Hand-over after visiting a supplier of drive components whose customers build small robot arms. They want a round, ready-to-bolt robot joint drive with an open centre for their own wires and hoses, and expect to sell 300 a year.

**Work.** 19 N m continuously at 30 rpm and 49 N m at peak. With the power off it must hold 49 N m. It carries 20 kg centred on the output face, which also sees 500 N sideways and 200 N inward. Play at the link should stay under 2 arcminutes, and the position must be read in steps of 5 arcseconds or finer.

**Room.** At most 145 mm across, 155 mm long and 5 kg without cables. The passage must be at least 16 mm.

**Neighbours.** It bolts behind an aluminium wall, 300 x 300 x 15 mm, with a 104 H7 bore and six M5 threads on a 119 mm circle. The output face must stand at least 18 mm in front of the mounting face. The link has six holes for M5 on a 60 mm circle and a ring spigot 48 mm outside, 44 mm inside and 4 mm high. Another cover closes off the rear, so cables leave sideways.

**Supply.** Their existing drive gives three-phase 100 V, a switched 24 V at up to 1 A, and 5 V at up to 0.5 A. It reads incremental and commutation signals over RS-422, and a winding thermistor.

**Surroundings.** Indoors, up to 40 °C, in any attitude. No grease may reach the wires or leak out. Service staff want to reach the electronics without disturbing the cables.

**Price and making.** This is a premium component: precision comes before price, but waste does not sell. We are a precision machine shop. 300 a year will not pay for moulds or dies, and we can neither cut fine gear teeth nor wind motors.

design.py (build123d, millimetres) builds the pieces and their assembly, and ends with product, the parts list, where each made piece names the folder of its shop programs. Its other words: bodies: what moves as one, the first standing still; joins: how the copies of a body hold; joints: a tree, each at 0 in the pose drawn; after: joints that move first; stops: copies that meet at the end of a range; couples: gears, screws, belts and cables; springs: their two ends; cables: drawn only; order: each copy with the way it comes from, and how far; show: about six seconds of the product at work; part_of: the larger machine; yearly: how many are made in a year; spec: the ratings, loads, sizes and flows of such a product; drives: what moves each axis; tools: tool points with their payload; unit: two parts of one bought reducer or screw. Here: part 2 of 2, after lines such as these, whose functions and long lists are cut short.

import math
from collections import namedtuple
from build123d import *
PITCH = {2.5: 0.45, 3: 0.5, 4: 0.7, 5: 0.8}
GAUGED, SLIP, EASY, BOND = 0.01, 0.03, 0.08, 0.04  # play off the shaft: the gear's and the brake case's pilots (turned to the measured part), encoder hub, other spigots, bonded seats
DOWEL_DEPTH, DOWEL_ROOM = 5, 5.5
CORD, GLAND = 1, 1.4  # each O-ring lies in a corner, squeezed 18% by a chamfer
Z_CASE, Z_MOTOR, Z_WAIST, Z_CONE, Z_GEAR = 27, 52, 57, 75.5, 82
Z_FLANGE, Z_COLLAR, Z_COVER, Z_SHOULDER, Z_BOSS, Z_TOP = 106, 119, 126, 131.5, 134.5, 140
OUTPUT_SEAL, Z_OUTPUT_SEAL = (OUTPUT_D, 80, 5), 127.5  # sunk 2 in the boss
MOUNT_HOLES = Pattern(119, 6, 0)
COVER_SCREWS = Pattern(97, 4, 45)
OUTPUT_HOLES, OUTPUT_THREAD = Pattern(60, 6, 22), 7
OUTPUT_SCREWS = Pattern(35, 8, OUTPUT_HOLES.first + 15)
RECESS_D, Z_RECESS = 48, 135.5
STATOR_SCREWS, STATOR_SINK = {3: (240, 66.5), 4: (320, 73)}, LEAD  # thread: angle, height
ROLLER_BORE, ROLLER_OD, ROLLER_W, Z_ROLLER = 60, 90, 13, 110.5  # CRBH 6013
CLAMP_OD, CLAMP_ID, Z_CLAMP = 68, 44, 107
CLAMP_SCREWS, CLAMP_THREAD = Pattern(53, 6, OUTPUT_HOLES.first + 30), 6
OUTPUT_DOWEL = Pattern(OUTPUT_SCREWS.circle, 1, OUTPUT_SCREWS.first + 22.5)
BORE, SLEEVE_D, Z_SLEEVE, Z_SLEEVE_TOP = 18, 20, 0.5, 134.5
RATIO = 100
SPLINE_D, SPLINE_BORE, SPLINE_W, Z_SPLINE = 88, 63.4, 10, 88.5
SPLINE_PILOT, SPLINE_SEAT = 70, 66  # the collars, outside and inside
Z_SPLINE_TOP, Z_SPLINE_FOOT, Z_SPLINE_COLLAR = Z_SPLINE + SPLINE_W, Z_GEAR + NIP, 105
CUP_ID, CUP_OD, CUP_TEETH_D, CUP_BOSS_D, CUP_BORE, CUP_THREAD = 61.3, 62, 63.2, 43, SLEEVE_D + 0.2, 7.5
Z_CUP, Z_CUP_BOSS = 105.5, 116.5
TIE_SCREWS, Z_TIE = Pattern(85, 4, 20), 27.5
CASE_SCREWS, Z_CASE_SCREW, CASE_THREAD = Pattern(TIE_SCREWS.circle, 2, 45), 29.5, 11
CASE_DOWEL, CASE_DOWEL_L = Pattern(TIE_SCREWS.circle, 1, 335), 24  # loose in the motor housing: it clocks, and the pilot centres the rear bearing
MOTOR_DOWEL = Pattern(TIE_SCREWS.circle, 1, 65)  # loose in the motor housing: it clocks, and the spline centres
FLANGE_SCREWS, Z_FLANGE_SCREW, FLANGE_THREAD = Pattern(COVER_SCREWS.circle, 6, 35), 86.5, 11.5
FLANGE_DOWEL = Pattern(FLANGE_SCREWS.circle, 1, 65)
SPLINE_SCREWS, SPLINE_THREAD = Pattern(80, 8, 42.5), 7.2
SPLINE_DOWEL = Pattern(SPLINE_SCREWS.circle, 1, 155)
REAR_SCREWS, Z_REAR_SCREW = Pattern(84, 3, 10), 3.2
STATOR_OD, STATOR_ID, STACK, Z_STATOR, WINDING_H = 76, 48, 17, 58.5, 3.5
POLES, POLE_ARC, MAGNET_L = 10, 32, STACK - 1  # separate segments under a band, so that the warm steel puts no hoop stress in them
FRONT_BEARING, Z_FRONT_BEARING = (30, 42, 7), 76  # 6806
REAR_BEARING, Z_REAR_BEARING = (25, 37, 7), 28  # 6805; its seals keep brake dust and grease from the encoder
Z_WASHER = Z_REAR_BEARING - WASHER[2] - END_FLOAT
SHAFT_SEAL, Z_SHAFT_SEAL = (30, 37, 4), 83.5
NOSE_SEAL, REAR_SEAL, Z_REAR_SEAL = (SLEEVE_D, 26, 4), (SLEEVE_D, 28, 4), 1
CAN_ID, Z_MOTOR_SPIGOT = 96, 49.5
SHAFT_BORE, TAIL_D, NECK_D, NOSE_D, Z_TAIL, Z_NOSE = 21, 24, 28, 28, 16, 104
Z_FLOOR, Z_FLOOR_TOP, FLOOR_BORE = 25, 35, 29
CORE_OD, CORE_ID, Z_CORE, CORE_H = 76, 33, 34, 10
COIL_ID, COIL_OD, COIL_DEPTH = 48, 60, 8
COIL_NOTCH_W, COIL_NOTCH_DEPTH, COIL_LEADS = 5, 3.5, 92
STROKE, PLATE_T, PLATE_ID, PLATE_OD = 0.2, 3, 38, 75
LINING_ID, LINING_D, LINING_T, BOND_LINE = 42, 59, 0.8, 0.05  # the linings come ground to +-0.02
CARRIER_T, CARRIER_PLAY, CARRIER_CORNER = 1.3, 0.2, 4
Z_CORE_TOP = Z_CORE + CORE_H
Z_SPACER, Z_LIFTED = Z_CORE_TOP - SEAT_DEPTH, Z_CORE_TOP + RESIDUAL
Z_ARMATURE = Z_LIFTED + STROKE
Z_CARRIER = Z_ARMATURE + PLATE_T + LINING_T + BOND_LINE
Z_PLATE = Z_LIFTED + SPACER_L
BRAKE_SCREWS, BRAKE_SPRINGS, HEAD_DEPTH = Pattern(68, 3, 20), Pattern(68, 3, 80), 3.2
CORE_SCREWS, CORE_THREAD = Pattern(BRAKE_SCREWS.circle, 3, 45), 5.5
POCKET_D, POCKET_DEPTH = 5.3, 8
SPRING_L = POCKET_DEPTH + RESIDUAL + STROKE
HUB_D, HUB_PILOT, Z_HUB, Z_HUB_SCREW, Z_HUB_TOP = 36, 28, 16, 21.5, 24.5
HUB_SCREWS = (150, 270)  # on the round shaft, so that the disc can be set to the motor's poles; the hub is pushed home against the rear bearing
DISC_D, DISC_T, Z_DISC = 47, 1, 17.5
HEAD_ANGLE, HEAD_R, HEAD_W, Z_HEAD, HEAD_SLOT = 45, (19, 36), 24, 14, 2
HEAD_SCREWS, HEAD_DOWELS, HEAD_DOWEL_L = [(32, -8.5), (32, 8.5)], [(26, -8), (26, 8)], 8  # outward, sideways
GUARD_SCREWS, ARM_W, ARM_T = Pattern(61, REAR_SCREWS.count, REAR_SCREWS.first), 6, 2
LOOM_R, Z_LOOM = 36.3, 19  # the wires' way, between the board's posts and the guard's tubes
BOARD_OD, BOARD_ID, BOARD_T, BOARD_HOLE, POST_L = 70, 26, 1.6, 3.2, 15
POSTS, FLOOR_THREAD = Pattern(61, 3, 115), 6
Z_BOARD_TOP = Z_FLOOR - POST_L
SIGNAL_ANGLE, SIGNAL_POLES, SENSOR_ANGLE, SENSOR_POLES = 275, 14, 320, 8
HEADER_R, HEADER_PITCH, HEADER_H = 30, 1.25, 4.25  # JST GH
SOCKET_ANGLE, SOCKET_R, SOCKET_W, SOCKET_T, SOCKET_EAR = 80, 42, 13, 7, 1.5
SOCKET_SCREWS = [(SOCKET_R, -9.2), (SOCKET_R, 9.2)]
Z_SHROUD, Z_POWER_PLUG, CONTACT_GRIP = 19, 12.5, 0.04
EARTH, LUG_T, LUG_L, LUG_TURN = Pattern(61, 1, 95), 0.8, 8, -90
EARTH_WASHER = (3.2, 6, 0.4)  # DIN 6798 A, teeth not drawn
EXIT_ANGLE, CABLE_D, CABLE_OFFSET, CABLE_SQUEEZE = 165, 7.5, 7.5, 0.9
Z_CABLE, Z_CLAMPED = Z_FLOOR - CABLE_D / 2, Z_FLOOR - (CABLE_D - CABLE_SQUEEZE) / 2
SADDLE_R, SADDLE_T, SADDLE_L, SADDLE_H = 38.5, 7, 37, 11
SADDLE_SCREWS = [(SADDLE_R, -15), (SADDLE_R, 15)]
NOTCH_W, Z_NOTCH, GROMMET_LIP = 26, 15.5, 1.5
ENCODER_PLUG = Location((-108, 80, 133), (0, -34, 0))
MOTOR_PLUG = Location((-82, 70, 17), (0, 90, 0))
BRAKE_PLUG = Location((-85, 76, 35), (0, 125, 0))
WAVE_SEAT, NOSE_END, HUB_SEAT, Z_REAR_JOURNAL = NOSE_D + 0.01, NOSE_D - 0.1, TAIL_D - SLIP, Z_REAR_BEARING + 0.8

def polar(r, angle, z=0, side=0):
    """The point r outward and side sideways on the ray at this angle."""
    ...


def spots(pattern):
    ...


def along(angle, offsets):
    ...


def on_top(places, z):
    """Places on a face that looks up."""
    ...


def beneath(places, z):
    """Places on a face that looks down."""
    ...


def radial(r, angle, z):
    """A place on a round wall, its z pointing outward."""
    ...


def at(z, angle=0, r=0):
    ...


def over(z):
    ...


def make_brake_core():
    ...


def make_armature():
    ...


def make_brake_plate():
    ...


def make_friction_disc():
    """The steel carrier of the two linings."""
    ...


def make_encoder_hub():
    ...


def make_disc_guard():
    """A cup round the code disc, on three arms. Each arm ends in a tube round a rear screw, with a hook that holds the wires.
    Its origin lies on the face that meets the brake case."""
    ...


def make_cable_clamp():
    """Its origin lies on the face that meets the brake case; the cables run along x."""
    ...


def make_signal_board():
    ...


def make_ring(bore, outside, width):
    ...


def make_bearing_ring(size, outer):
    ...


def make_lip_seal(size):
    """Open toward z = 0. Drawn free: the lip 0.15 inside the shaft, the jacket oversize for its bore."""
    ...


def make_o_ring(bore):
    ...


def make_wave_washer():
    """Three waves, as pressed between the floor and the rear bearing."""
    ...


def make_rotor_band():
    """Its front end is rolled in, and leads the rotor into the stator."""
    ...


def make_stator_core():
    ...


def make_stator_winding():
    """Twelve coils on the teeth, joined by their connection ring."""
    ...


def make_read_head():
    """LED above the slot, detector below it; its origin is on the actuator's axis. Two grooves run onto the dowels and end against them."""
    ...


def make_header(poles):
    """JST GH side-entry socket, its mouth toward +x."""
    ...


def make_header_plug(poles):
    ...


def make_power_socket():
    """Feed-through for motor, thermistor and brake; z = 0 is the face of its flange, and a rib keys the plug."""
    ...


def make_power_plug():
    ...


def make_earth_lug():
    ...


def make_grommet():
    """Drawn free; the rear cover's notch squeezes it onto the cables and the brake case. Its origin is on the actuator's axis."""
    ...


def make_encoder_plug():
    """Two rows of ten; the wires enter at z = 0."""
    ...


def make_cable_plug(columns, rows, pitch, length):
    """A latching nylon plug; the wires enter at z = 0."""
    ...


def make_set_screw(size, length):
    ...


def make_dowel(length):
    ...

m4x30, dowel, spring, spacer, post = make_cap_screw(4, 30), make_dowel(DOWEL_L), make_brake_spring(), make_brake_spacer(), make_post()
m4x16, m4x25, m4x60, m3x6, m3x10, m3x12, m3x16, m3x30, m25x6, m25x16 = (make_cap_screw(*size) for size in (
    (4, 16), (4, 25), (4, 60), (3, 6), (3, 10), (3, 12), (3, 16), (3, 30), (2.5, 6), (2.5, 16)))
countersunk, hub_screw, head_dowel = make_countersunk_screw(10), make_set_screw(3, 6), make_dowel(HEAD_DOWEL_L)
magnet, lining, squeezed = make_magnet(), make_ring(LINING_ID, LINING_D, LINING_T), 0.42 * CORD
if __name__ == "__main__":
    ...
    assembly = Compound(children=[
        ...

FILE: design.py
        *[at(Z_STATOR, 360 * k / POLES) * magnet for k in range(POLES)],  # Rotor magnet
        at(Z_STATOR) * make_rotor_band(),  # Rotor band-1
        at(Z_STATOR, SOCKET_ANGLE) * make_stator_core(),  # Stator core-1
        at(Z_STATOR, SOCKET_ANGLE) * make_stator_winding(),  # Stator winding-1
        at(Z_FRONT_BEARING) * make_bearing_ring(FRONT_BEARING, outer=False),  # Front bearing inner ring-1
        at(Z_FRONT_BEARING) * make_bearing_ring(FRONT_BEARING, outer=True),  # Front bearing outer ring-1
        at(Z_REAR_BEARING) * make_bearing_ring(REAR_BEARING, outer=False),  # Rear bearing inner ring-1
        at(Z_REAR_BEARING) * make_bearing_ring(REAR_BEARING, outer=True),  # Rear bearing outer ring-1
        at(Z_WASHER) * make_wave_washer(),  # Wave washer-1
        at(Z_CORE) * make_brake_core(),  # Brake core-1
        at(Z_CORE_TOP - COIL_DEPTH) * make_ring(COIL_ID + 0.2, COIL_OD - 0.2, COIL_DEPTH - 0.5),  # Brake coil-1
        at(Z_ARMATURE) * make_armature(),  # Armature-1
        at(Z_CARRIER) * make_friction_disc(),  # Friction disc-1
        *[at(z) * lining for z in (Z_CARRIER - BOND_LINE - LINING_T, Z_CARRIER + CARRIER_T + BOND_LINE)],  # Brake lining
        at(Z_PLATE) * make_brake_plate(),  # Brake plate-1
        *[place * spacer for place in on_top(BRAKE_SCREWS, Z_SPACER)],  # Brake spacer
        *[place * spring for place in on_top(BRAKE_SPRINGS, Z_CORE_TOP - POCKET_DEPTH)],  # Brake spring
        at(Z_HUB) * make_encoder_hub(),  # Encoder hub-1
        at(Z_DISC) * make_ring(HUB_PILOT, DISC_D, DISC_T),  # Encoder disc-1
        at(Z_HEAD, HEAD_ANGLE) * make_read_head(),  # Encoder read head-1
        at(Z_FLOOR) * make_disc_guard(),  # Disc guard-1
        at(Z_BOARD_TOP - BOARD_T) * make_signal_board(),  # Signal board-1
        *[place * post for place in beneath(POSTS, Z_FLOOR)],  # Board post
        at(Z_BOARD_TOP, SIGNAL_ANGLE, HEADER_R) * make_header(SIGNAL_POLES),  # Signal socket-1
        at(Z_BOARD_TOP, SIGNAL_ANGLE, HEADER_R) * make_header_plug(SIGNAL_POLES),  # Signal plug-1
        at(Z_BOARD_TOP, SENSOR_ANGLE, HEADER_R) * make_header(SENSOR_POLES),  # Read head socket-1
        at(Z_BOARD_TOP, SENSOR_ANGLE, HEADER_R) * make_header_plug(SENSOR_POLES),  # Read head plug-1
        at(Z_FLOOR, SOCKET_ANGLE, SOCKET_R) * make_power_socket(),  # Power socket-1
        at(Z_SHROUD, SOCKET_ANGLE, SOCKET_R) * make_power_plug(),  # Power plug-1
        at(Z_FLOOR, EARTH.first, EARTH.circle / 2) * Rot(0, 0, LUG_TURN) * make_earth_lug(),  # Earth lug-1
        at(Z_FLOOR, EXIT_ANGLE, SADDLE_R) * make_cable_clamp(),  # Cable clamp-1
        at(Z_NOTCH, EXIT_ANGLE) * make_grommet(),  # Grommet-1
        ENCODER_PLUG * make_encoder_plug(),  # Encoder cable plug-1
        MOTOR_PLUG * make_cable_plug(2, 2, 5, 22),  # Motor cable plug-1
        BRAKE_PLUG * make_cable_plug(2, 1, 3, 16),  # Brake cable plug-1
        at(Z_OUTPUT_SEAL) * make_lip_seal(OUTPUT_SEAL),  # Output seal-1
        over(Z_SHAFT_SEAL + SHAFT_SEAL[2]) * make_lip_seal(SHAFT_SEAL),  # Shaft seal-1
        over(Z_NOSE) * make_lip_seal(NOSE_SEAL),  # Sleeve seal-1
        over(Z_REAR_SEAL + REAR_SEAL[2]) * make_lip_seal(REAR_SEAL),  # Rear seal-1
        at(Z_COVER - squeezed) * make_o_ring(ROLLER_OD),  # Cover O-ring-1
        at(Z_SPLINE_TOP + squeezed) * make_o_ring(SPLINE_PILOT),  # Flange O-ring-1
        at(Z_GEAR + squeezed) * make_o_ring(SPLINE_SEAT),  # Motor O-ring-1
        at(Z_CUP_BOSS - squeezed) * make_o_ring(CUP_BOSS_D - 2 * CORD),  # Boss O-ring-1
        at(Z_CUP_BOSS + squeezed) * make_o_ring(SLEEVE_D),  # Sleeve O-ring-1
        *[place * m4x25 for place in on_top(OUTPUT_SCREWS, Z_RECESS)],  # Output screw
        *[place * m3x12 for place in on_top(COVER_SCREWS, Z_SHOULDER)],  # Cover screw
        *[place * countersunk for place in beneath(CLAMP_SCREWS, Z_CLAMP + 0.04)],  # Clamp ring screw
        *[place * m4x16 for place in beneath(SPLINE_SCREWS, Z_SPLINE)],  # Spline screw
        *[place * m4x30 for place in beneath(FLANGE_SCREWS, Z_FLANGE_SCREW)],  # Flange screw
        *[place * m4x60 for place in beneath(TIE_SCREWS, Z_TIE)],  # Tie screw
        *[place * m4x30 for place in beneath(CASE_SCREWS, Z_CASE_SCREW)],  # Case screw
        *[place * m3x16 for place in beneath(BRAKE_SCREWS, Z_CORE + HEAD_DEPTH)],  # Brake screw
        *[place * m3x10 for place in beneath(CORE_SCREWS, Z_FLOOR + HEAD_DEPTH)],  # Core screw
        *[place * m3x30 for place in beneath(REAR_SCREWS, Z_REAR_SCREW)],  # Rear screw
        *[place * m3x6 for place in beneath(POSTS, Z_BOARD_TOP - BOARD_T)],  # Board screw
        beneath(EARTH, Z_FLOOR - LUG_T)[0] * make_ring(*EARTH_WASHER),  # Earth washer-1
        beneath(EARTH, Z_FLOOR - LUG_T - EARTH_WASHER[2])[0] * m3x6,  # Earth screw-1
        *[place * m3x16 for place in beneath(along(EXIT_ANGLE, SADDLE_SCREWS), Z_FLOOR - SADDLE_H)],  # Cable clamp screw
        *[place * m25x16 for place in beneath(along(HEAD_ANGLE, HEAD_SCREWS), Z_HEAD)],  # Read head screw
        *[place * m25x6 for place in beneath(along(SOCKET_ANGLE, SOCKET_SCREWS), Z_FLOOR - SOCKET_EAR)],  # Socket screw
        *[place * m25x6 for place in beneath(GUARD_SCREWS, Z_FLOOR - ARM_T)],  # Guard screw
        radial((STATOR_OD - BOND) / 2 + 6, *STATOR_SCREWS[3]) * make_set_screw(3, 6),  # Small stator screw-1
        radial((STATOR_OD - BOND) / 2 + 6, *STATOR_SCREWS[4]) * make_set_screw(4, 6),  # Large stator screw-1
        *[radial(HUB_SEAT / 2 + 6, angle, Z_HUB_SCREW) * hub_screw for angle in HUB_SCREWS],  # Hub screw
        on_top(OUTPUT_DOWEL, Z_CUP_BOSS - DOWEL_DEPTH)[0] * dowel,  # Dowel-1
        on_top(FLANGE_DOWEL, Z_FLANGE - DOWEL_DEPTH)[0] * dowel,  # Dowel-2
        on_top(SPLINE_DOWEL, Z_SPLINE_TOP - DOWEL_DEPTH)[0] * dowel,  # Dowel-3
        on_top(MOTOR_DOWEL, Z_GEAR - DOWEL_DEPTH)[0] * dowel,  # Dowel-4
        on_top(CASE_DOWEL, Z_MOTOR_SPIGOT + DOWEL_DEPTH - CASE_DOWEL_L)[0] * make_dowel(CASE_DOWEL_L),  # Long dowel-1
        *[place * head_dowel for place in beneath(along(HEAD_ANGLE, HEAD_DOWELS), Z_FLOOR + DOWEL_DEPTH)],  # Read head dowel
    ])


def copies(name, count):
    return [f"{name}-{k + 1}" for k in range(count)]


def made(name, material, finish, **more):
    return {name: {"folder": name.lower().replace(" ", "_"), "material": material, "finish": finish, **more}}


def unit(name, finish, material, grams, **more):
    return {"bought": name, "finish": finish, "material": material, "grams": grams, **more}


def screw(name):
    return {"bought": name, "finish": "blackened steel"}


def thread(size, start, end, male=False):
    return {"male": male, "d": size, "pitch": PITCH[size], "from": list(start), "to": list(end)}


def put(names, way, travel):
    return {"put": [names] if isinstance(names, str) else names, "from": list(way), "travel": travel}


def cable(d, finish, points, start=None, end=None):
    """A cable on the fixed link, with the directions in which it starts and ends."""
    ways = [start] + [None] * (len(points) - 2) + [end]
    return {"d": d, "finish": finish, "through": [["housing", list(p)] + ([list(w)] if w else []) for p, w in zip(points, ways)]}


def on_plug(plug, x, y=0, z=0):
    return tuple((plug * Location((x, y, z))).position)


def into(plug):
    return tuple(Plane(plug).z_dir)


def twisted(points, phase, lay=16, radius=0.55):
    """One wire of a pair that is twisted along these points."""
    path = Edge.make_spline([Vector(p) for p in points])
    steps = round(4 * path.length / lay)
    out = []
    for k in range(steps + 1):
        way = path.tangent_at(k / steps)
        across = way.cross(Vector(0, 1, 0)).normalized().rotate(Axis((0, 0, 0), way), 90 * k + phase)
        out.append(tuple(path.position_at(k / steps) + across * radius))
    return out


def off_clamp(side, centre, z, drop):
    """A core leaves the cable clamp and turns along its inner face, round the point that lies centre sideways on it."""
    return [polar(CLAMP_R - abs(centre - side) * math.sin(math.radians(a)), EXIT_ANGLE, z - drop * (a / 90) ** 2,
                  centre + (side - centre) * math.cos(math.radians(a))) for a in (0, 30, 60, 90)]


def in_loom(k, count, columns, angle):
    """Where core k lies in a loom that passes this angle."""
    rows = math.ceil(count / columns)
    return polar(LOOM_R + k % columns - (columns - 1) / 2, angle, Z_LOOM + k // columns - (rows - 1) / 2)


def to_header(k, poles, angle, way):
    """Core k fans out of its loom and bends down into its pole of the plug; way is the loom's sense round the axis."""
    side, mouth, z = way * HEADER_PITCH * (k - (poles - 1) / 2), HEADER_R + 5.1, Z_BOARD_TOP + 2.1
    bend = (Z_LOOM - z) / 2
    return [polar(mouth + 1.2 * bend * math.sin(math.radians(a)), angle, z + bend * (1 - math.cos(math.radians(a))), side - way * (a / 75) ** 2)
            for a in (160, 120, 80, 40, 0)]


def to_power_plug(r, z, dr, height):
    """A wire's way through the guard's hook and round the post into the power plug."""
    return [polar(r, REAR_SCREWS.first + 120, z), polar(r + 0.4, POSTS.first, z),
            polar((r + SOCKET_R + dr) / 2 + 0.5, 102, (z + height) / 2), polar(SOCKET_R + dr, SOCKET_ANGLE, height, SOCKET_W / 2)]


def to_winding(side):
    return [polar(r, SOCKET_ANGLE, z, side) for r, z in (
        (SOCKET_R, Z_FLOOR_TOP), (SOCKET_R, 43), (SOCKET_R, 51.5), (40.5, 55), (37, Z_STATOR - 2), (33, Z_STATOR - 2))]


BLUE, ALU, STEEL = "#27374a paint", "aluminium 6061-T6", "bearing steel 100Cr6"
ABOVE, BELOW = (0, 0, 1), (0, 0, -1)
# The gear's three parts are matched; collars, boss, dowel slots and keyed bore are ordered to the sizes drawn
GEAR_SET = "strain wave reducer component set, size 25, 100:1, short cup, hollow, with 14 g of grease"
MOTOR_KIT = "frameless AC servo motor 76 x 17, potted, with PTC thermistor, 100 V 170 W, 0.55 N m rated, 1.2 N m peak, 3000 rpm"
OUTPUT_BEARING = "cross roller bearing CRBH 6013, one-piece rings, greased, 60 x 90 x 13"
REAR_BALLS = "ball bearing 6805-VV, two non-contact seals, greased, 25 x 37 x 7"
ROTOR = ["Rotor yoke-1", *copies("Rotor magnet", POLES), "Rotor band-1"]
OUTWARD, INWARD, CLAMP_R = polar(1, EXIT_ANGLE), polar(-1, EXIT_ANGLE), SADDLE_R - SADDLE_T / 2
CABLE_EXIT = [(CLAMP_R, Z_CLAMPED), (46, Z_CABLE), (53, Z_CABLE)]
ENCODER_END, MOTOR_END = (-88, 80, 109), (-130, 70, 29)
ENCODER_COIL = [(-66, 10, 26), (-75, 16, 37), (-77, 23, 54), (-76, 31, 70), (-66, 46, 84), (-42, 66, 88), (-10, 76, 78), (12, 76, 50),
                (4, 70, 17), (-24, 58, 5), (-46, 38, 5), (-59, 15, 5), (-68, 5, 12), (-75, -1, 26), (-78, -3, 45), (-77, -3, 64),
                (-73, 1, 80), (-67, 14, 92), (-64, 36, 97), (-68, 60, 97), (-78, 74, 101)]
MOTOR_COIL = [(-60, 23, 24), (-71, 27, 32), (-77, 34, 45), (-79, 48, 57), (-72, 69, 66), (-59, 79, 80), (-55, 79, 95), (-58, 73, 109),
              (-71, 66, 120), (-82, 66, 124), (-95, 69, 124), (-108, 70, 119), (-121, 70, 105), (-131, 70, 86), (-136, 70, 65), (-135, 70, 43)]
BRAKE_PAIR = [ENCODER_END, (-101, 80, 115), (-115, 78, 120), (-128, 74, 122), (-136, 69, 119), (-137, 65, 109), (-131, 62, 95),
              (-121, 62, 82), (-112, 66, 67), (-104, 70, 56), (-92, 75, 41), on_plug(BRAKE_PLUG, 0)]
PHASES = [(-1, "red plastic"), (0, "white plastic"), (1, "black plastic")]
BRAKE_WIRES = [(-1, "red plastic"), (1, "black plastic")]
THIN_WIRES = list(enumerate(["red plastic", "black plastic", "blue plastic", "blue plastic"]))  # the brake's pair and the thermistor's
SIGNAL_COLOURS = ["white plastic", "grey plastic", "yellow plastic", "green plastic", "black plastic"]

product = {
    "name": "Hollow-shaft rotary servo actuator with strain wave gear and brake, frame 17",
    "yearly": 300,
    "part_of": "robot arm",
    "pieces": {
        **made("Rear cover", ALU, BLUE), **made("Brake case", ALU, BLUE), **made("Motor housing", ALU, BLUE),
        **made("Gear housing", ALU, BLUE), **made("Flange housing", ALU, "aluminium"), **made("Seal cover", ALU, "aluminium"),
        **made("Output ring", "alloy steel 42CrMo4", "blackened steel"), **made("Clamp ring", "steel C45", "blackened steel"),
        **made("Sleeve", "stainless steel 304", "chrome"), **made("Motor shaft", "alloy steel 42CrMo4", "blackened steel"),
        **made("Brake core", "mild steel S235", "zinc steel"), **made("Armature", "steel C45", "zinc steel"),
        **made("Brake plate", "steel C45", "zinc steel"), **made("Friction disc", "steel C45", "dark grey steel"),
        **made("Brake spacer", "stainless steel 303", "stainless steel"), **made("Brake spring", "spring steel", "steel"),
        **made("Encoder hub", ALU, "aluminium"), **made("Cable clamp", ALU, "aluminium"), **made("Signal board", "FR4", "green plastic"),
        **made("Disc guard", "PA12", "dark grey plastic"),
        "Circular spline": unit(GEAR_SET, "steel", "ductile iron", 235),
        "Flexspline": unit(GEAR_SET, "steel", "alloy steel 42CrMo4", 110, threads=[
            thread(4, (x, y, Z_CUP_BOSS - Z_SPLINE), (x, y, Z_CUP_BOSS - CUP_THREAD - Z_SPLINE)) for x, y in spots(OUTPUT_SCREWS)]),
        "Wave generator": unit(GEAR_SET, "steel", STEEL, 100),
        "Key": unit("parallel key DIN 6885 A 3 x 3 x 6", "steel", "steel C45", 0.4),
        "Circlip": unit("circlip DIN 471 28 x 1.5", "blackened steel", "spring steel", 2.9, flexible=True),
        "Output bearing inner ring": unit(OUTPUT_BEARING, "steel", STEEL, 150),
        "Output bearing outer ring": unit(OUTPUT_BEARING, "steel", STEEL, 150),
        "Front bearing inner ring": unit("ball bearing 6806-ZZ, 30 x 42 x 7", "steel", STEEL, 9),
        "Front bearing outer ring": unit("ball bearing 6806-ZZ, 30 x 42 x 7", "steel", STEEL, 17),
        "Rear bearing inner ring": unit(REAR_BALLS, "steel", STEEL, 7),
        "Rear bearing outer ring": unit(REAR_BALLS, "steel", STEEL, 15),
        "Wave washer": unit("wave spring washer 29.5 x 36.5 x 0.5, free height 2.4, 63 N/mm", "steel", "spring steel", 1.4, flexible=True),
        "Stator core": unit(MOTOR_KIT, "dark grey paint", "electrical steel M400-50A", 212),
        "Stator winding": unit(MOTOR_KIT, "copper", "copper", 125),
        "Rotor yoke": unit(MOTOR_KIT, "steel", "mild steel S235", 45),
        "Rotor magnet": unit(MOTOR_KIT, "nickel", "neodymium", 3.9),
        "Rotor band": unit(MOTOR_KIT, "stainless steel", "stainless steel 304", 4),
        "Brake lining": unit("moulded brake lining ring 42 x 59 x 0.8, asbestos-free, friction 0.3 to 0.45", "brown plastic", "bakelite", 2.1),
        "Brake coil": unit("brake coil 24 V DC 10 W, potted, with varistor", "copper", "copper", 42),
        "Encoder disc": unit("encoder code disc, 1000 lines with index and commutation tracks", "clear", "glass", 3),
        "Encoder read head": unit("optical encoder read head 5 V 50 mA, A B Z U V W, rated to 100 C", "black plastic", "PBT-GF30", 5),
        "Board post": unit("hexagon spacer M3 x 15, male and female", "brass", "brass C360", 3, threads=[
            thread(3, (0, 0, 0), (0, 0, -5), male=True), thread(3, (0, 0, POST_L), (0, 0, POST_L - 7))]),
        "Signal socket": unit("JST GH socket SM14B-GHS-TB", "white plastic", "PA6", 0.4),
        "Signal plug": unit("JST GH plug GHR-14V-S", "white plastic", "PBT-GF30", 0.3),
        "Read head socket": unit("JST GH socket SM08B-GHS-TB", "white plastic", "PA6", 0.3),
        "Read head plug": unit("JST GH plug GHR-08V-S", "white plastic", "PBT-GF30", 0.2),
        "Power socket": unit("keyed feed-through socket, 8 poles, 250 V 5 A", "black plastic", "PBT-GF30 V0", 2),
        "Power plug": unit("keyed latching right-angle plug, 8 poles, 250 V 5 A", "black plastic", "PBT-GF30 V0", 1.5),
        "Earth lug": unit("crimp ring terminal M3, 0.5 mm2", "tin", "copper", 0.3),
        "Earth washer": unit("serrated lock washer DIN 6798 A 3.2, captive on its screw", "zinc steel", "spring steel", 0.06),
        "Grommet": unit("slit slide-in cable grommet for two cables of 7.5", "black rubber", "rubber NBR", 2),
        "Encoder cable plug": unit("encoder connector plug, 20 poles, pitch 2.5", "black plastic", "PBT-GF30 V0", 4),
        "Motor cable plug": unit("motor connector plug, 4 poles, 250 V 7 A", "#e6e6c8 plastic", "PA6 V0", 3),
        "Brake cable plug": unit("brake connector plug, 2 poles, 50 V 3 A", "#e6e6c8 plastic", "PA6 V0", 1),
        "Output seal": unit("radial shaft lip seal 70 x 80 x 5", "black rubber", "rubber NBR", 9),
        # The two lips that rub at the motor's speed run too hot for nitrile
        "Shaft seal": unit("radial shaft lip seal 30 x 37 x 4, FKM", "black rubber", "rubber FKM", 2.5),
        "Sleeve seal": unit("radial shaft lip seal 20 x 26 x 4, FKM", "black rubber", "rubber FKM", 1.7),
        "Rear seal": unit("radial shaft lip seal 20 x 28 x 4", "black rubber", "rubber NBR", 2.2),
        "Cover O-ring": {"bought": "ORING 90x1", "material": "rubber NBR"},
        "Flange O-ring": {"bought": "ORING 70x1", "material": "rubber NBR"},
        "Motor O-ring": {"bought": "ORING 66x1", "material": "rubber NBR"},
        "Boss O-ring": {"bought": "ORING 41x1", "material": "rubber NBR"},
        "Sleeve O-ring": {"bought": "ORING 20x1", "material": "rubber NBR"},
        "Output screw": {"bought": "ISO4762 M4x25", "finish": "dark grey steel"},
        "Cover screw": screw("ISO4762 M3x12"), "Clamp ring screw": screw("ISO10642 M3x10"), "Spline screw": screw("ISO4762 M4x16"),
        "Flange screw": screw("ISO4762 M4x30"), "Tie screw": screw("ISO4762 M4x60"), "Case screw": screw("ISO4762 M4x30"),
        "Brake screw": screw("ISO4762 M3x16"), "Rear screw": screw("ISO4762 M3x30"), "Board screw": screw("ISO4762 M3x6"),
        "Earth screw": {"bought": "ISO4762 M3x6", "finish": "zinc steel"}, "Cable clamp screw": screw("ISO4762 M3x16"),
        "Read head screw": screw("ISO4762 M2.5x16"), "Socket screw": screw("ISO4762 M2.5x6"), "Guard screw": screw("ISO4762 M2.5x6"),
        "Small stator screw": screw("ISO4026 M3x6"), "Large stator screw": screw("ISO4026 M4x6"),
        "Core screw": screw("ISO4762 M3x10"), "Hub screw": screw("ISO4026 M3x6"),
        "Dowel": {"bought": "ISO2338 3x10"}, "Long dowel": {"bought": "ISO2338 3x24"}, "Read head dowel": {"bought": "ISO2338 3x8"},
    },
    "bodies": {
        "housing": ["Brake case-1"],
        "output": ["Output ring-1", "Clamp ring-1", "Sleeve-1", "Output bearing inner ring-1", "Flexspline-1", "Dowel-1",
                   "Boss O-ring-1", "Sleeve O-ring-1", *copies("Output screw", 8), *copies("Clamp ring screw", 6)],
        "rotor": ["Motor shaft-1", *ROTOR, "Front bearing inner ring-1", "Rear bearing inner ring-1", "Wave generator-1", "Key-1", "Circlip-1",
                  "Sleeve seal-1", "Encoder hub-1", "Encoder disc-1", *copies("Hub screw", 2),
                  "Friction disc-1", *copies("Brake lining", 2)],  # the disc also floats 0.1 along the flats when the brake lifts
        "armature": ["Armature-1"],
    },
    "joins": [
        ["Sleeve-1", "Output ring-1", "glue"], ["Rotor yoke-1", "Motor shaft-1", "glue"], ["Stator core-1", "Motor housing-1", "glue"],
        ["Brake coil-1", "Brake core-1", "glue"], ["Encoder disc-1", "Encoder hub-1", "glue"],
        *[[name, "Friction disc-1", "glue"] for name in copies("Brake lining", 2)],
        *[[name, "Rotor yoke-1", "glue"] for name in copies("Rotor magnet", POLES)],
        ["Front bearing inner ring-1", "Motor shaft-1", "press"], ["Wave generator-1", "Motor shaft-1", "press"],
        ["Output seal-1", "Seal cover-1", "press"], ["Shaft seal-1", "Motor housing-1", "press"],
        ["Sleeve seal-1", "Motor shaft-1", "press"], ["Rear seal-1", "Rear cover-1", "press"],
        ["Dowel-1", "Output ring-1", "press"], ["Dowel-3", "Flange housing-1", "press"], *[[f"Dowel-{k}", "Gear housing-1", "press"] for k in (2, 4)],
        *[[name, "Brake case-1", "press"] for name in ("Long dowel-1", *copies("Read head dowel", 2))],
        ["Signal socket-1", "Signal board-1", "solder"], ["Read head socket-1", "Signal board-1", "solder"],
        ["Signal plug-1", "Signal socket-1", "press"], ["Read head plug-1", "Read head socket-1", "press"],
        ["Power plug-1", "Power socket-1", "press"],
    ],
    "joints": [
        {"name": "output", "type": "hinge", "on": "housing", "moves": "output", "at": [0, 0, Z_ROLLER + ROLLER_W / 2], "axis": [0, 0, 1],
         "after": {"brake": -STROKE}},
        {"name": "rotor", "type": "hinge", "on": "housing", "moves": "rotor", "at": [0, 0, Z_STATOR + STACK / 2], "axis": [0, 0, 1]},
        {"name": "brake", "type": "slide", "on": "housing", "moves": "armature", "at": [0, 0, Z_ARMATURE], "axis": [0, 0, 1], "range": [-STROKE, 0]},
    ],
    "stops": [{"joint": "brake", "at": -STROKE, "between": ["Armature-1", "Brake spacer-1"]},
              {"joint": "brake", "at": 0, "between": ["Armature-1", "Brake lining-1"]}],
    "couples": [{"follows": "rotor", "drive": "output", "ratio": -RATIO, "between": ["Wave generator-1", "Flexspline-1"], "unit": True}],
    "springs": [{"copy": f"Brake spring-{k + 1}", "from": ["housing", [x, y, Z_ARMATURE - SPRING_L]], "to": ["armature", [x, y, Z_ARMATURE]]}
                for k, (x, y) in enumerate(spots(BRAKE_SPRINGS))],
    # At 3000 rpm and cold, the gear's drag takes 0.15 N m of the motor, the two fast lip seals 0.10, and bearings and slow seals 0.03.
    # Through a mesh of 90%, 19 N m then ask 0.49 of its rated 0.55 N m. The drive limits the peak to 49 N m: 0.82, and 1.02 of its 1.2 while it speeds up
    "drives": [{"joint": "output", "by": ["Stator core-1", "Rotor yoke-1"], "rated": 19, "peak": 49, "speed": 180, "brake": True}],
    "tools": [{"on": "Output ring-1", "at": [0, 0, Z_TOP], "payload_kg": 20}],
    # Rails, all from the servo drive in its own cabinet:
    #   three-phase 100 V, 2 A rated and 4.4 A peak: motor cable plug, motor cable (0.5 mm2), power plug and socket, stator winding
    #   the drive's thermistor input, which trips at 120 C: encoder cable plug, a pair in the encoder cable, power plug and socket, PTC in the winding
    #   earth: motor cable plug, motor cable, earth lug on the brake case; the housings' joint faces and screw seats are bare
    #   24 V DC 0.42 A, fused 1 A, from the drive's brake output: brake cable plug, twisted pair in the encoder cable, power plug and socket, brake coil
    #   5 V DC 0.4 A, limited to 0.5 A: encoder cable plug, encoder cable, signal plug, signal board, read head lead, read head
    # A, B, Z, U, V and W go from the read head through the board's RS-422 drivers to the drive's encoder input.
    # The encoder cable's shield is earthed at its plug and is not drawn
    # The mains fuse and the motor's overload trip are the drive's. The rating holds up to 40 C on an aluminium plate of 300 x 300 x 15, or a frame
    # that cools as well: 95 W of heat then warm the flange by 31 K, and the board to 80 C; its line drivers are rated to 125 C and the read head to 100.
    # The machine's stop button cuts the three-phase and the 24 V rail, and the springs apply the brake.
    "cables": [
        cable(CABLE_D, "black rubber", [*[polar(r, EXIT_ANGLE, z, CABLE_OFFSET) for r, z in CABLE_EXIT], *ENCODER_COIL, ENCODER_END], OUTWARD),
        cable(CABLE_D, "black rubber", [*[polar(r, EXIT_ANGLE, z, -CABLE_OFFSET) for r, z in CABLE_EXIT], *MOTOR_COIL[:-1]], OUTWARD),
        cable(CABLE_D + 0.8, "black rubber", [MOTOR_COIL[-2], (-136.3, 70, 54), MOTOR_COIL[-1]]),  # marker sleeve
        cable(5, "black rubber", [MOTOR_COIL[-1], (-133, 70, 35), MOTOR_END]),
        *[cable(0.9, SIGNAL_COLOURS[k % 5], [ENCODER_END, on_plug(ENCODER_PLUG, 2.5 * (k // 2) - 8.75, 3 * (k % 2) - 1.5)], None, into(ENCODER_PLUG))
          for k in range(SIGNAL_POLES + 2)],
        *[cable(1, colour, twisted(BRAKE_PAIR, 90 * k)) for k, colour in BRAKE_WIRES],

        *[cable(1.4, colour, [MOTOR_END, (-122, 70 + y / 3, 19 + x / 3), (-111, 70 + y / 2, 13.5 + x / 3), (-97, 70 + y, 13.5 + x / 2),
                              on_plug(MOTOR_PLUG, -x, y)], None, into(MOTOR_PLUG))
          for x, y, colour in ((2.5, 2.5, "red plastic"), (2.5, -2.5, "white plastic"), (-2.5, 2.5, "black plastic"), (-2.5, -2.5, "green plastic"))],
        # The phases to the power plug, and from the socket to the winding
        *[cable(1.2, colour, [*off_clamp(-CABLE_OFFSET - 0.7, -12.5, Z_CLAMPED + 1.3 * k, 1), polar(31, EXIT_ANGLE, 19.5 + 1.3 * k, -17),
                              *to_power_plug(LOOM_R + 1, Z_LOOM + 1.3 * k, 1.3, 15.7 + 1.5 * k)],
                INWARD, polar(1, SOCKET_ANGLE - 90)) for k, colour in PHASES],
        *[cable(1.2, colour, to_winding(1.5 * k - 2), ABOVE) for k, colour in PHASES],
        # Earth runs on past its lug and loops back, a third longer than the phases, so that it is the last wire to pull
        cable(1.2, "green plastic", [*off_clamp(-CABLE_OFFSET + 0.7, -12.5, Z_CLAMPED - 1.3, 2.5), polar(29.5, EXIT_ANGLE, 16.4, -16.5),
                                     polar(LOOM_R - 1, REAR_SCREWS.first + 120, 16), polar(LOOM_R - 1, POSTS.first, 16), polar(31.5, 93, 15.4),
                                     *[polar(EARTH.circle / 2, EARTH.first, Z_FLOOR - 5.5 - 4.1 * math.cos(math.radians(a)),
                                             -LUG_L - 4.5 * math.sin(math.radians(a))) for a in range(0, 181, 30)]],
              INWARD, polar(-1, EARTH.first + LUG_TURN)),
        # The brake's and the thermistor's pairs to the power plug, and from the socket to the coil and the winding
        *[cable(1, colour, [polar(CLAMP_R, EXIT_ANGLE, Z_CLAMPED - 1.5 + k, CABLE_OFFSET - 2), polar(29.5, EXIT_ANGLE, 18.8 + 1.1 * k, 1.5),
                            polar(27.8, EXIT_ANGLE, 18 + 1.1 * k, -7), polar(28.2, EXIT_ANGLE, 17.5 + 1.1 * k, -14.5),
                            *to_power_plug(LOOM_R - 1, 17.3 + 1.1 * k, -1.3, 13.9 + 1.3 * k)], INWARD, polar(1, SOCKET_ANGLE - 90)) for k, colour in THIN_WIRES],
        *[cable(1, colour, [polar(SOCKET_R, SOCKET_ANGLE, Z_FLOOR_TOP, 4 + 0.7 * k), polar(41.6, 87.5 + k, 39.8), polar(38.5, 90.5 + k, 42),
                            polar(COIL_OD / 2, COIL_LEADS, 42, 0.7 * k)], ABOVE, polar(-1, COIL_LEADS)) for k, colour in BRAKE_WIRES],
        *[cable(1, "blue plastic", to_winding(side), ABOVE) for side in (1, 2.1)],
        # The encoder cable's 14 cores to the board, and the read head's 8, each loom through a hook of the guard
        *[cable(0.9, SIGNAL_COLOURS[k % 5], [
            *off_clamp(CABLE_OFFSET - 0.5 + k % 3, 13, Z_CLAMPED - 2 + k // 3, 1.2),
            *[in_loom(k, SIGNAL_POLES, 3, angle) for angle in (199, 217, POSTS.first + 120, REAR_SCREWS.first + 240)],
            *to_header(k, SIGNAL_POLES, SIGNAL_ANGLE, 1)], INWARD, polar(-1, SIGNAL_ANGLE)) for k in range(SIGNAL_POLES)],
        *[cable(0.9, SIGNAL_COLOURS[k % 5], [
            polar(33 + k % 2, HEAD_ANGLE, Z_LOOM - 1.5 + k // 2, -HEAD_W / 2),
            *[in_loom(k, SENSOR_POLES, 2, angle) for angle in (REAR_SCREWS.first, POSTS.first + 240, SENSOR_ANGLE + 22)],
            *to_header(k, SENSOR_POLES, SENSOR_ANGLE, -1)], polar(1, HEAD_ANGLE - 90), polar(-1, SENSOR_ANGLE)) for k in range(SENSOR_POLES)],
    ],
    "order": [
        {"put": ["Brake case-1"]},
        put("Long dowel-1", ABOVE, 30), put(copies("Read head dowel", 2), BELOW, 12),
        put("Wave washer-1", ABOVE, 35), put(["Rear bearing inner ring-1", "Rear bearing outer ring-1"], ABOVE, 35),
        # The brake is built aside on a square mandrel that centres disc and plate, and is pressed shut for its screws. Its gap is gauged and its
        # torque tried there; from then on the springs hold the disc centred and clocked. Case and brake come off the motor rearward as one
        {"group": "brake", "steps": [
            {"put": ["Brake core-1"]}, put("Brake coil-1", ABOVE, 15), put(copies("Brake spacer", 3), ABOVE, 12),
            put(copies("Brake spring", 3), ABOVE, 15), put("Armature-1", ABOVE, 15),
            {"group": "lined disc", "steps": [{"put": ["Friction disc-1"]}, put("Brake lining-1", BELOW, 5), put("Brake lining-2", ABOVE, 5)]},
            put("@lined disc", ABOVE, 12), put("Brake plate-1", ABOVE, 10), put(copies("Brake screw", 3), BELOW, 25)]},
        put("@brake", ABOVE, 30), put(copies("Core screw", 3), BELOW, 20),
        {"group": "rotor", "steps": [{"put": ["Motor shaft-1"]}, put(ROTOR, ABOVE, 50),
                                     put(["Front bearing inner ring-1", "Front bearing outer ring-1"], ABOVE, 35)]},
        put("@rotor", ABOVE, 50),
        {"group": "stator", "steps": [{"put": ["Motor housing-1"]}, put("Shaft seal-1", BELOW, 45), put(["Stator core-1", "Stator winding-1"], BELOW, 40),
                                      put("Small stator screw-1", polar(1, STATOR_SCREWS[3][0]), 20),
                                      put("Large stator screw-1", polar(1, STATOR_SCREWS[4][0]), 20), put("Motor O-ring-1", ABOVE, 12)]},
        # A fixture's bar stands in the shaft's bore, and a bush on the front pilot slides down it: it holds the air gap all the way against
        # the magnets' pull. The leads are fed through the floor's window first, while the stator waits 30 above its place
        put("@stator", ABOVE, 65), put(copies("Case screw", 2), BELOW, 45),
        # The winding's and the coil's leads hang through the floor's window and click into the socket; their slack is not drawn
        put("Power socket-1", BELOW, 30), put(copies("Socket screw", 2), BELOW, 25),
        # The shaft's tail stands on the anvil while the wave generator is pressed on
        put("Key-1", (1, 0, 0), 12), put("Wave generator-1", ABOVE, 25), put("Circlip-1", ABOVE, 15), put("Sleeve seal-1", ABOVE, 12),
        {"group": "gear", "steps": [
            {"put": ["Flange housing-1"]}, put("Dowel-3", BELOW, 12),
            {"group": "output", "steps": [
                {"put": ["Output ring-1"]}, put("Dowel-1", BELOW, 15), put(["Output bearing inner ring-1", "Output bearing outer ring-1"], BELOW, 25),
                put("Clamp ring-1", BELOW, 12), put(copies("Clamp ring screw", 6), BELOW, 15), put("Sleeve-1", BELOW, 55),
                put("Sleeve O-ring-1", BELOW, 125), put("Boss O-ring-1", BELOW, 125), put("Flexspline-1", BELOW, 125),
                put(copies("Output screw", 8), ABOVE, 35)]},
            put("@output", ABOVE, 135), put("Cover O-ring-1", ABOVE, 20),
            {"group": "seal cover", "steps": [{"put": ["Seal cover-1"]}, put("Output seal-1", ABOVE, 12)]},
            put("@seal cover", ABOVE, 25), put(copies("Cover screw", 4), ABOVE, 25),
            {"group": "spline", "steps": [{"put": ["Circular spline-1"]}, put("Flange O-ring-1", ABOVE, 12)]},
            put("@spline", BELOW, 120), put(copies("Spline screw", 8), BELOW, 120),
            {"group": "shell", "steps": [{"put": ["Gear housing-1"]}, put("Dowel-2", ABOVE, 12), put("Dowel-4", BELOW, 12)]},
            put("@shell", BELOW, 120), put(copies("Flange screw", 6), BELOW, 120)]},
        # Greased for life with the gear maker's lithium soap grease, NLGI 2: 10 g in the cup, and 4 g in the teeth, the wave bearing and on
        # the seals' lips; the grease is not drawn
        put("@gear", ABOVE, 115), put(copies("Tie screw", 4), BELOW, 95),  # with the brake lifted and the motor turning slowly
        {"group": "earth screw", "steps": [{"put": ["Earth screw-1"]}, put("Earth washer-1", ABOVE, 10)]},
        put("Earth lug-1", BELOW, 30), put("@earth screw", BELOW, 35), put(copies("Board post", 3), BELOW, 35),
        {"group": "code wheel", "steps": [{"put": ["Encoder hub-1"]}, put("Encoder disc-1", BELOW, 10)]},
        put("@code wheel", BELOW, 35), put("Encoder read head-1", polar(1, HEAD_ANGLE), 35), put(copies("Read head screw", 2), BELOW, 35),
        # Phasing: with the brake lifted, 2.4 A DC from U to V pulls the rotor toward a pole, once from each side, as the gear and the seals stop it
        # short. The hub is locked with the edge of the U track midway between the two stops, and the edge is checked against the back-EMF
        *[put(f"Hub screw-{k + 1}", polar(1, angle), 45) for k, angle in enumerate(HUB_SCREWS)],
        put("Disc guard-1", BELOW, 35), put(copies("Guard screw", 3), BELOW, 35),
        put("Power plug-1", BELOW, 30), put("Cable clamp-1", BELOW, 30), put(copies("Cable clamp screw", 2), BELOW, 35),
        {"group": "board", "steps": [{"put": ["Signal board-1"]}, put(["Signal socket-1", "Read head socket-1"], ABOVE, 10)]},
        put("@board", BELOW, 20), put(copies("Board screw", 3), BELOW, 20),
        put("Signal plug-1", polar(1, SIGNAL_ANGLE), 30), put("Read head plug-1", polar(1, SENSOR_ANGLE), 30),
        {"group": "rear", "steps": [{"put": ["Rear cover-1"]}, put("Rear seal-1", ABOVE, 35)]},
        put("Grommet-1", OUTWARD, 20), put("@rear", BELOW, 35), put(copies("Rear screw", 3), BELOW, 40),
        put(["Encoder cable plug-1", "Motor cable plug-1", "Brake cable plug-1"], (0, 1, 0), 30),
    ],
    "show": [{"move": {"brake": -STROKE}, "seconds": 0.4}, {"move": {"output": 180}, "seconds": 2}, {"move": {"output": 90}, "seconds": 1.2},
             {"move": {"output": -90}, "seconds": 2}, {"move": {"output": 0}, "seconds": 1.2}, {"move": {"brake": 0}, "seconds": 0.4}],
    "spec": {
        "grams": 4000,
        "volts": 100, "watts": 155,  # taken in warm at rated load, with the brake lifted; the output gives 60
        "mates": [["Flange housing-1", f"PCD {MOUNT_HOLES.circle}"], ["Output ring-1", f"PCD {OUTPUT_HOLES.circle}"]],
        "loads": [{"joint": "output", "newton_metres": 49}, {"on": "Output ring-1", "newtons": 200, "way": [0, 0, -1], "at": [0, 0, Z_TOP]},
                  {"on": "Output ring-1", "newtons": 500, "way": [1, 0, 0], "at": [0, 0, Z_TOP]}],
    },
}
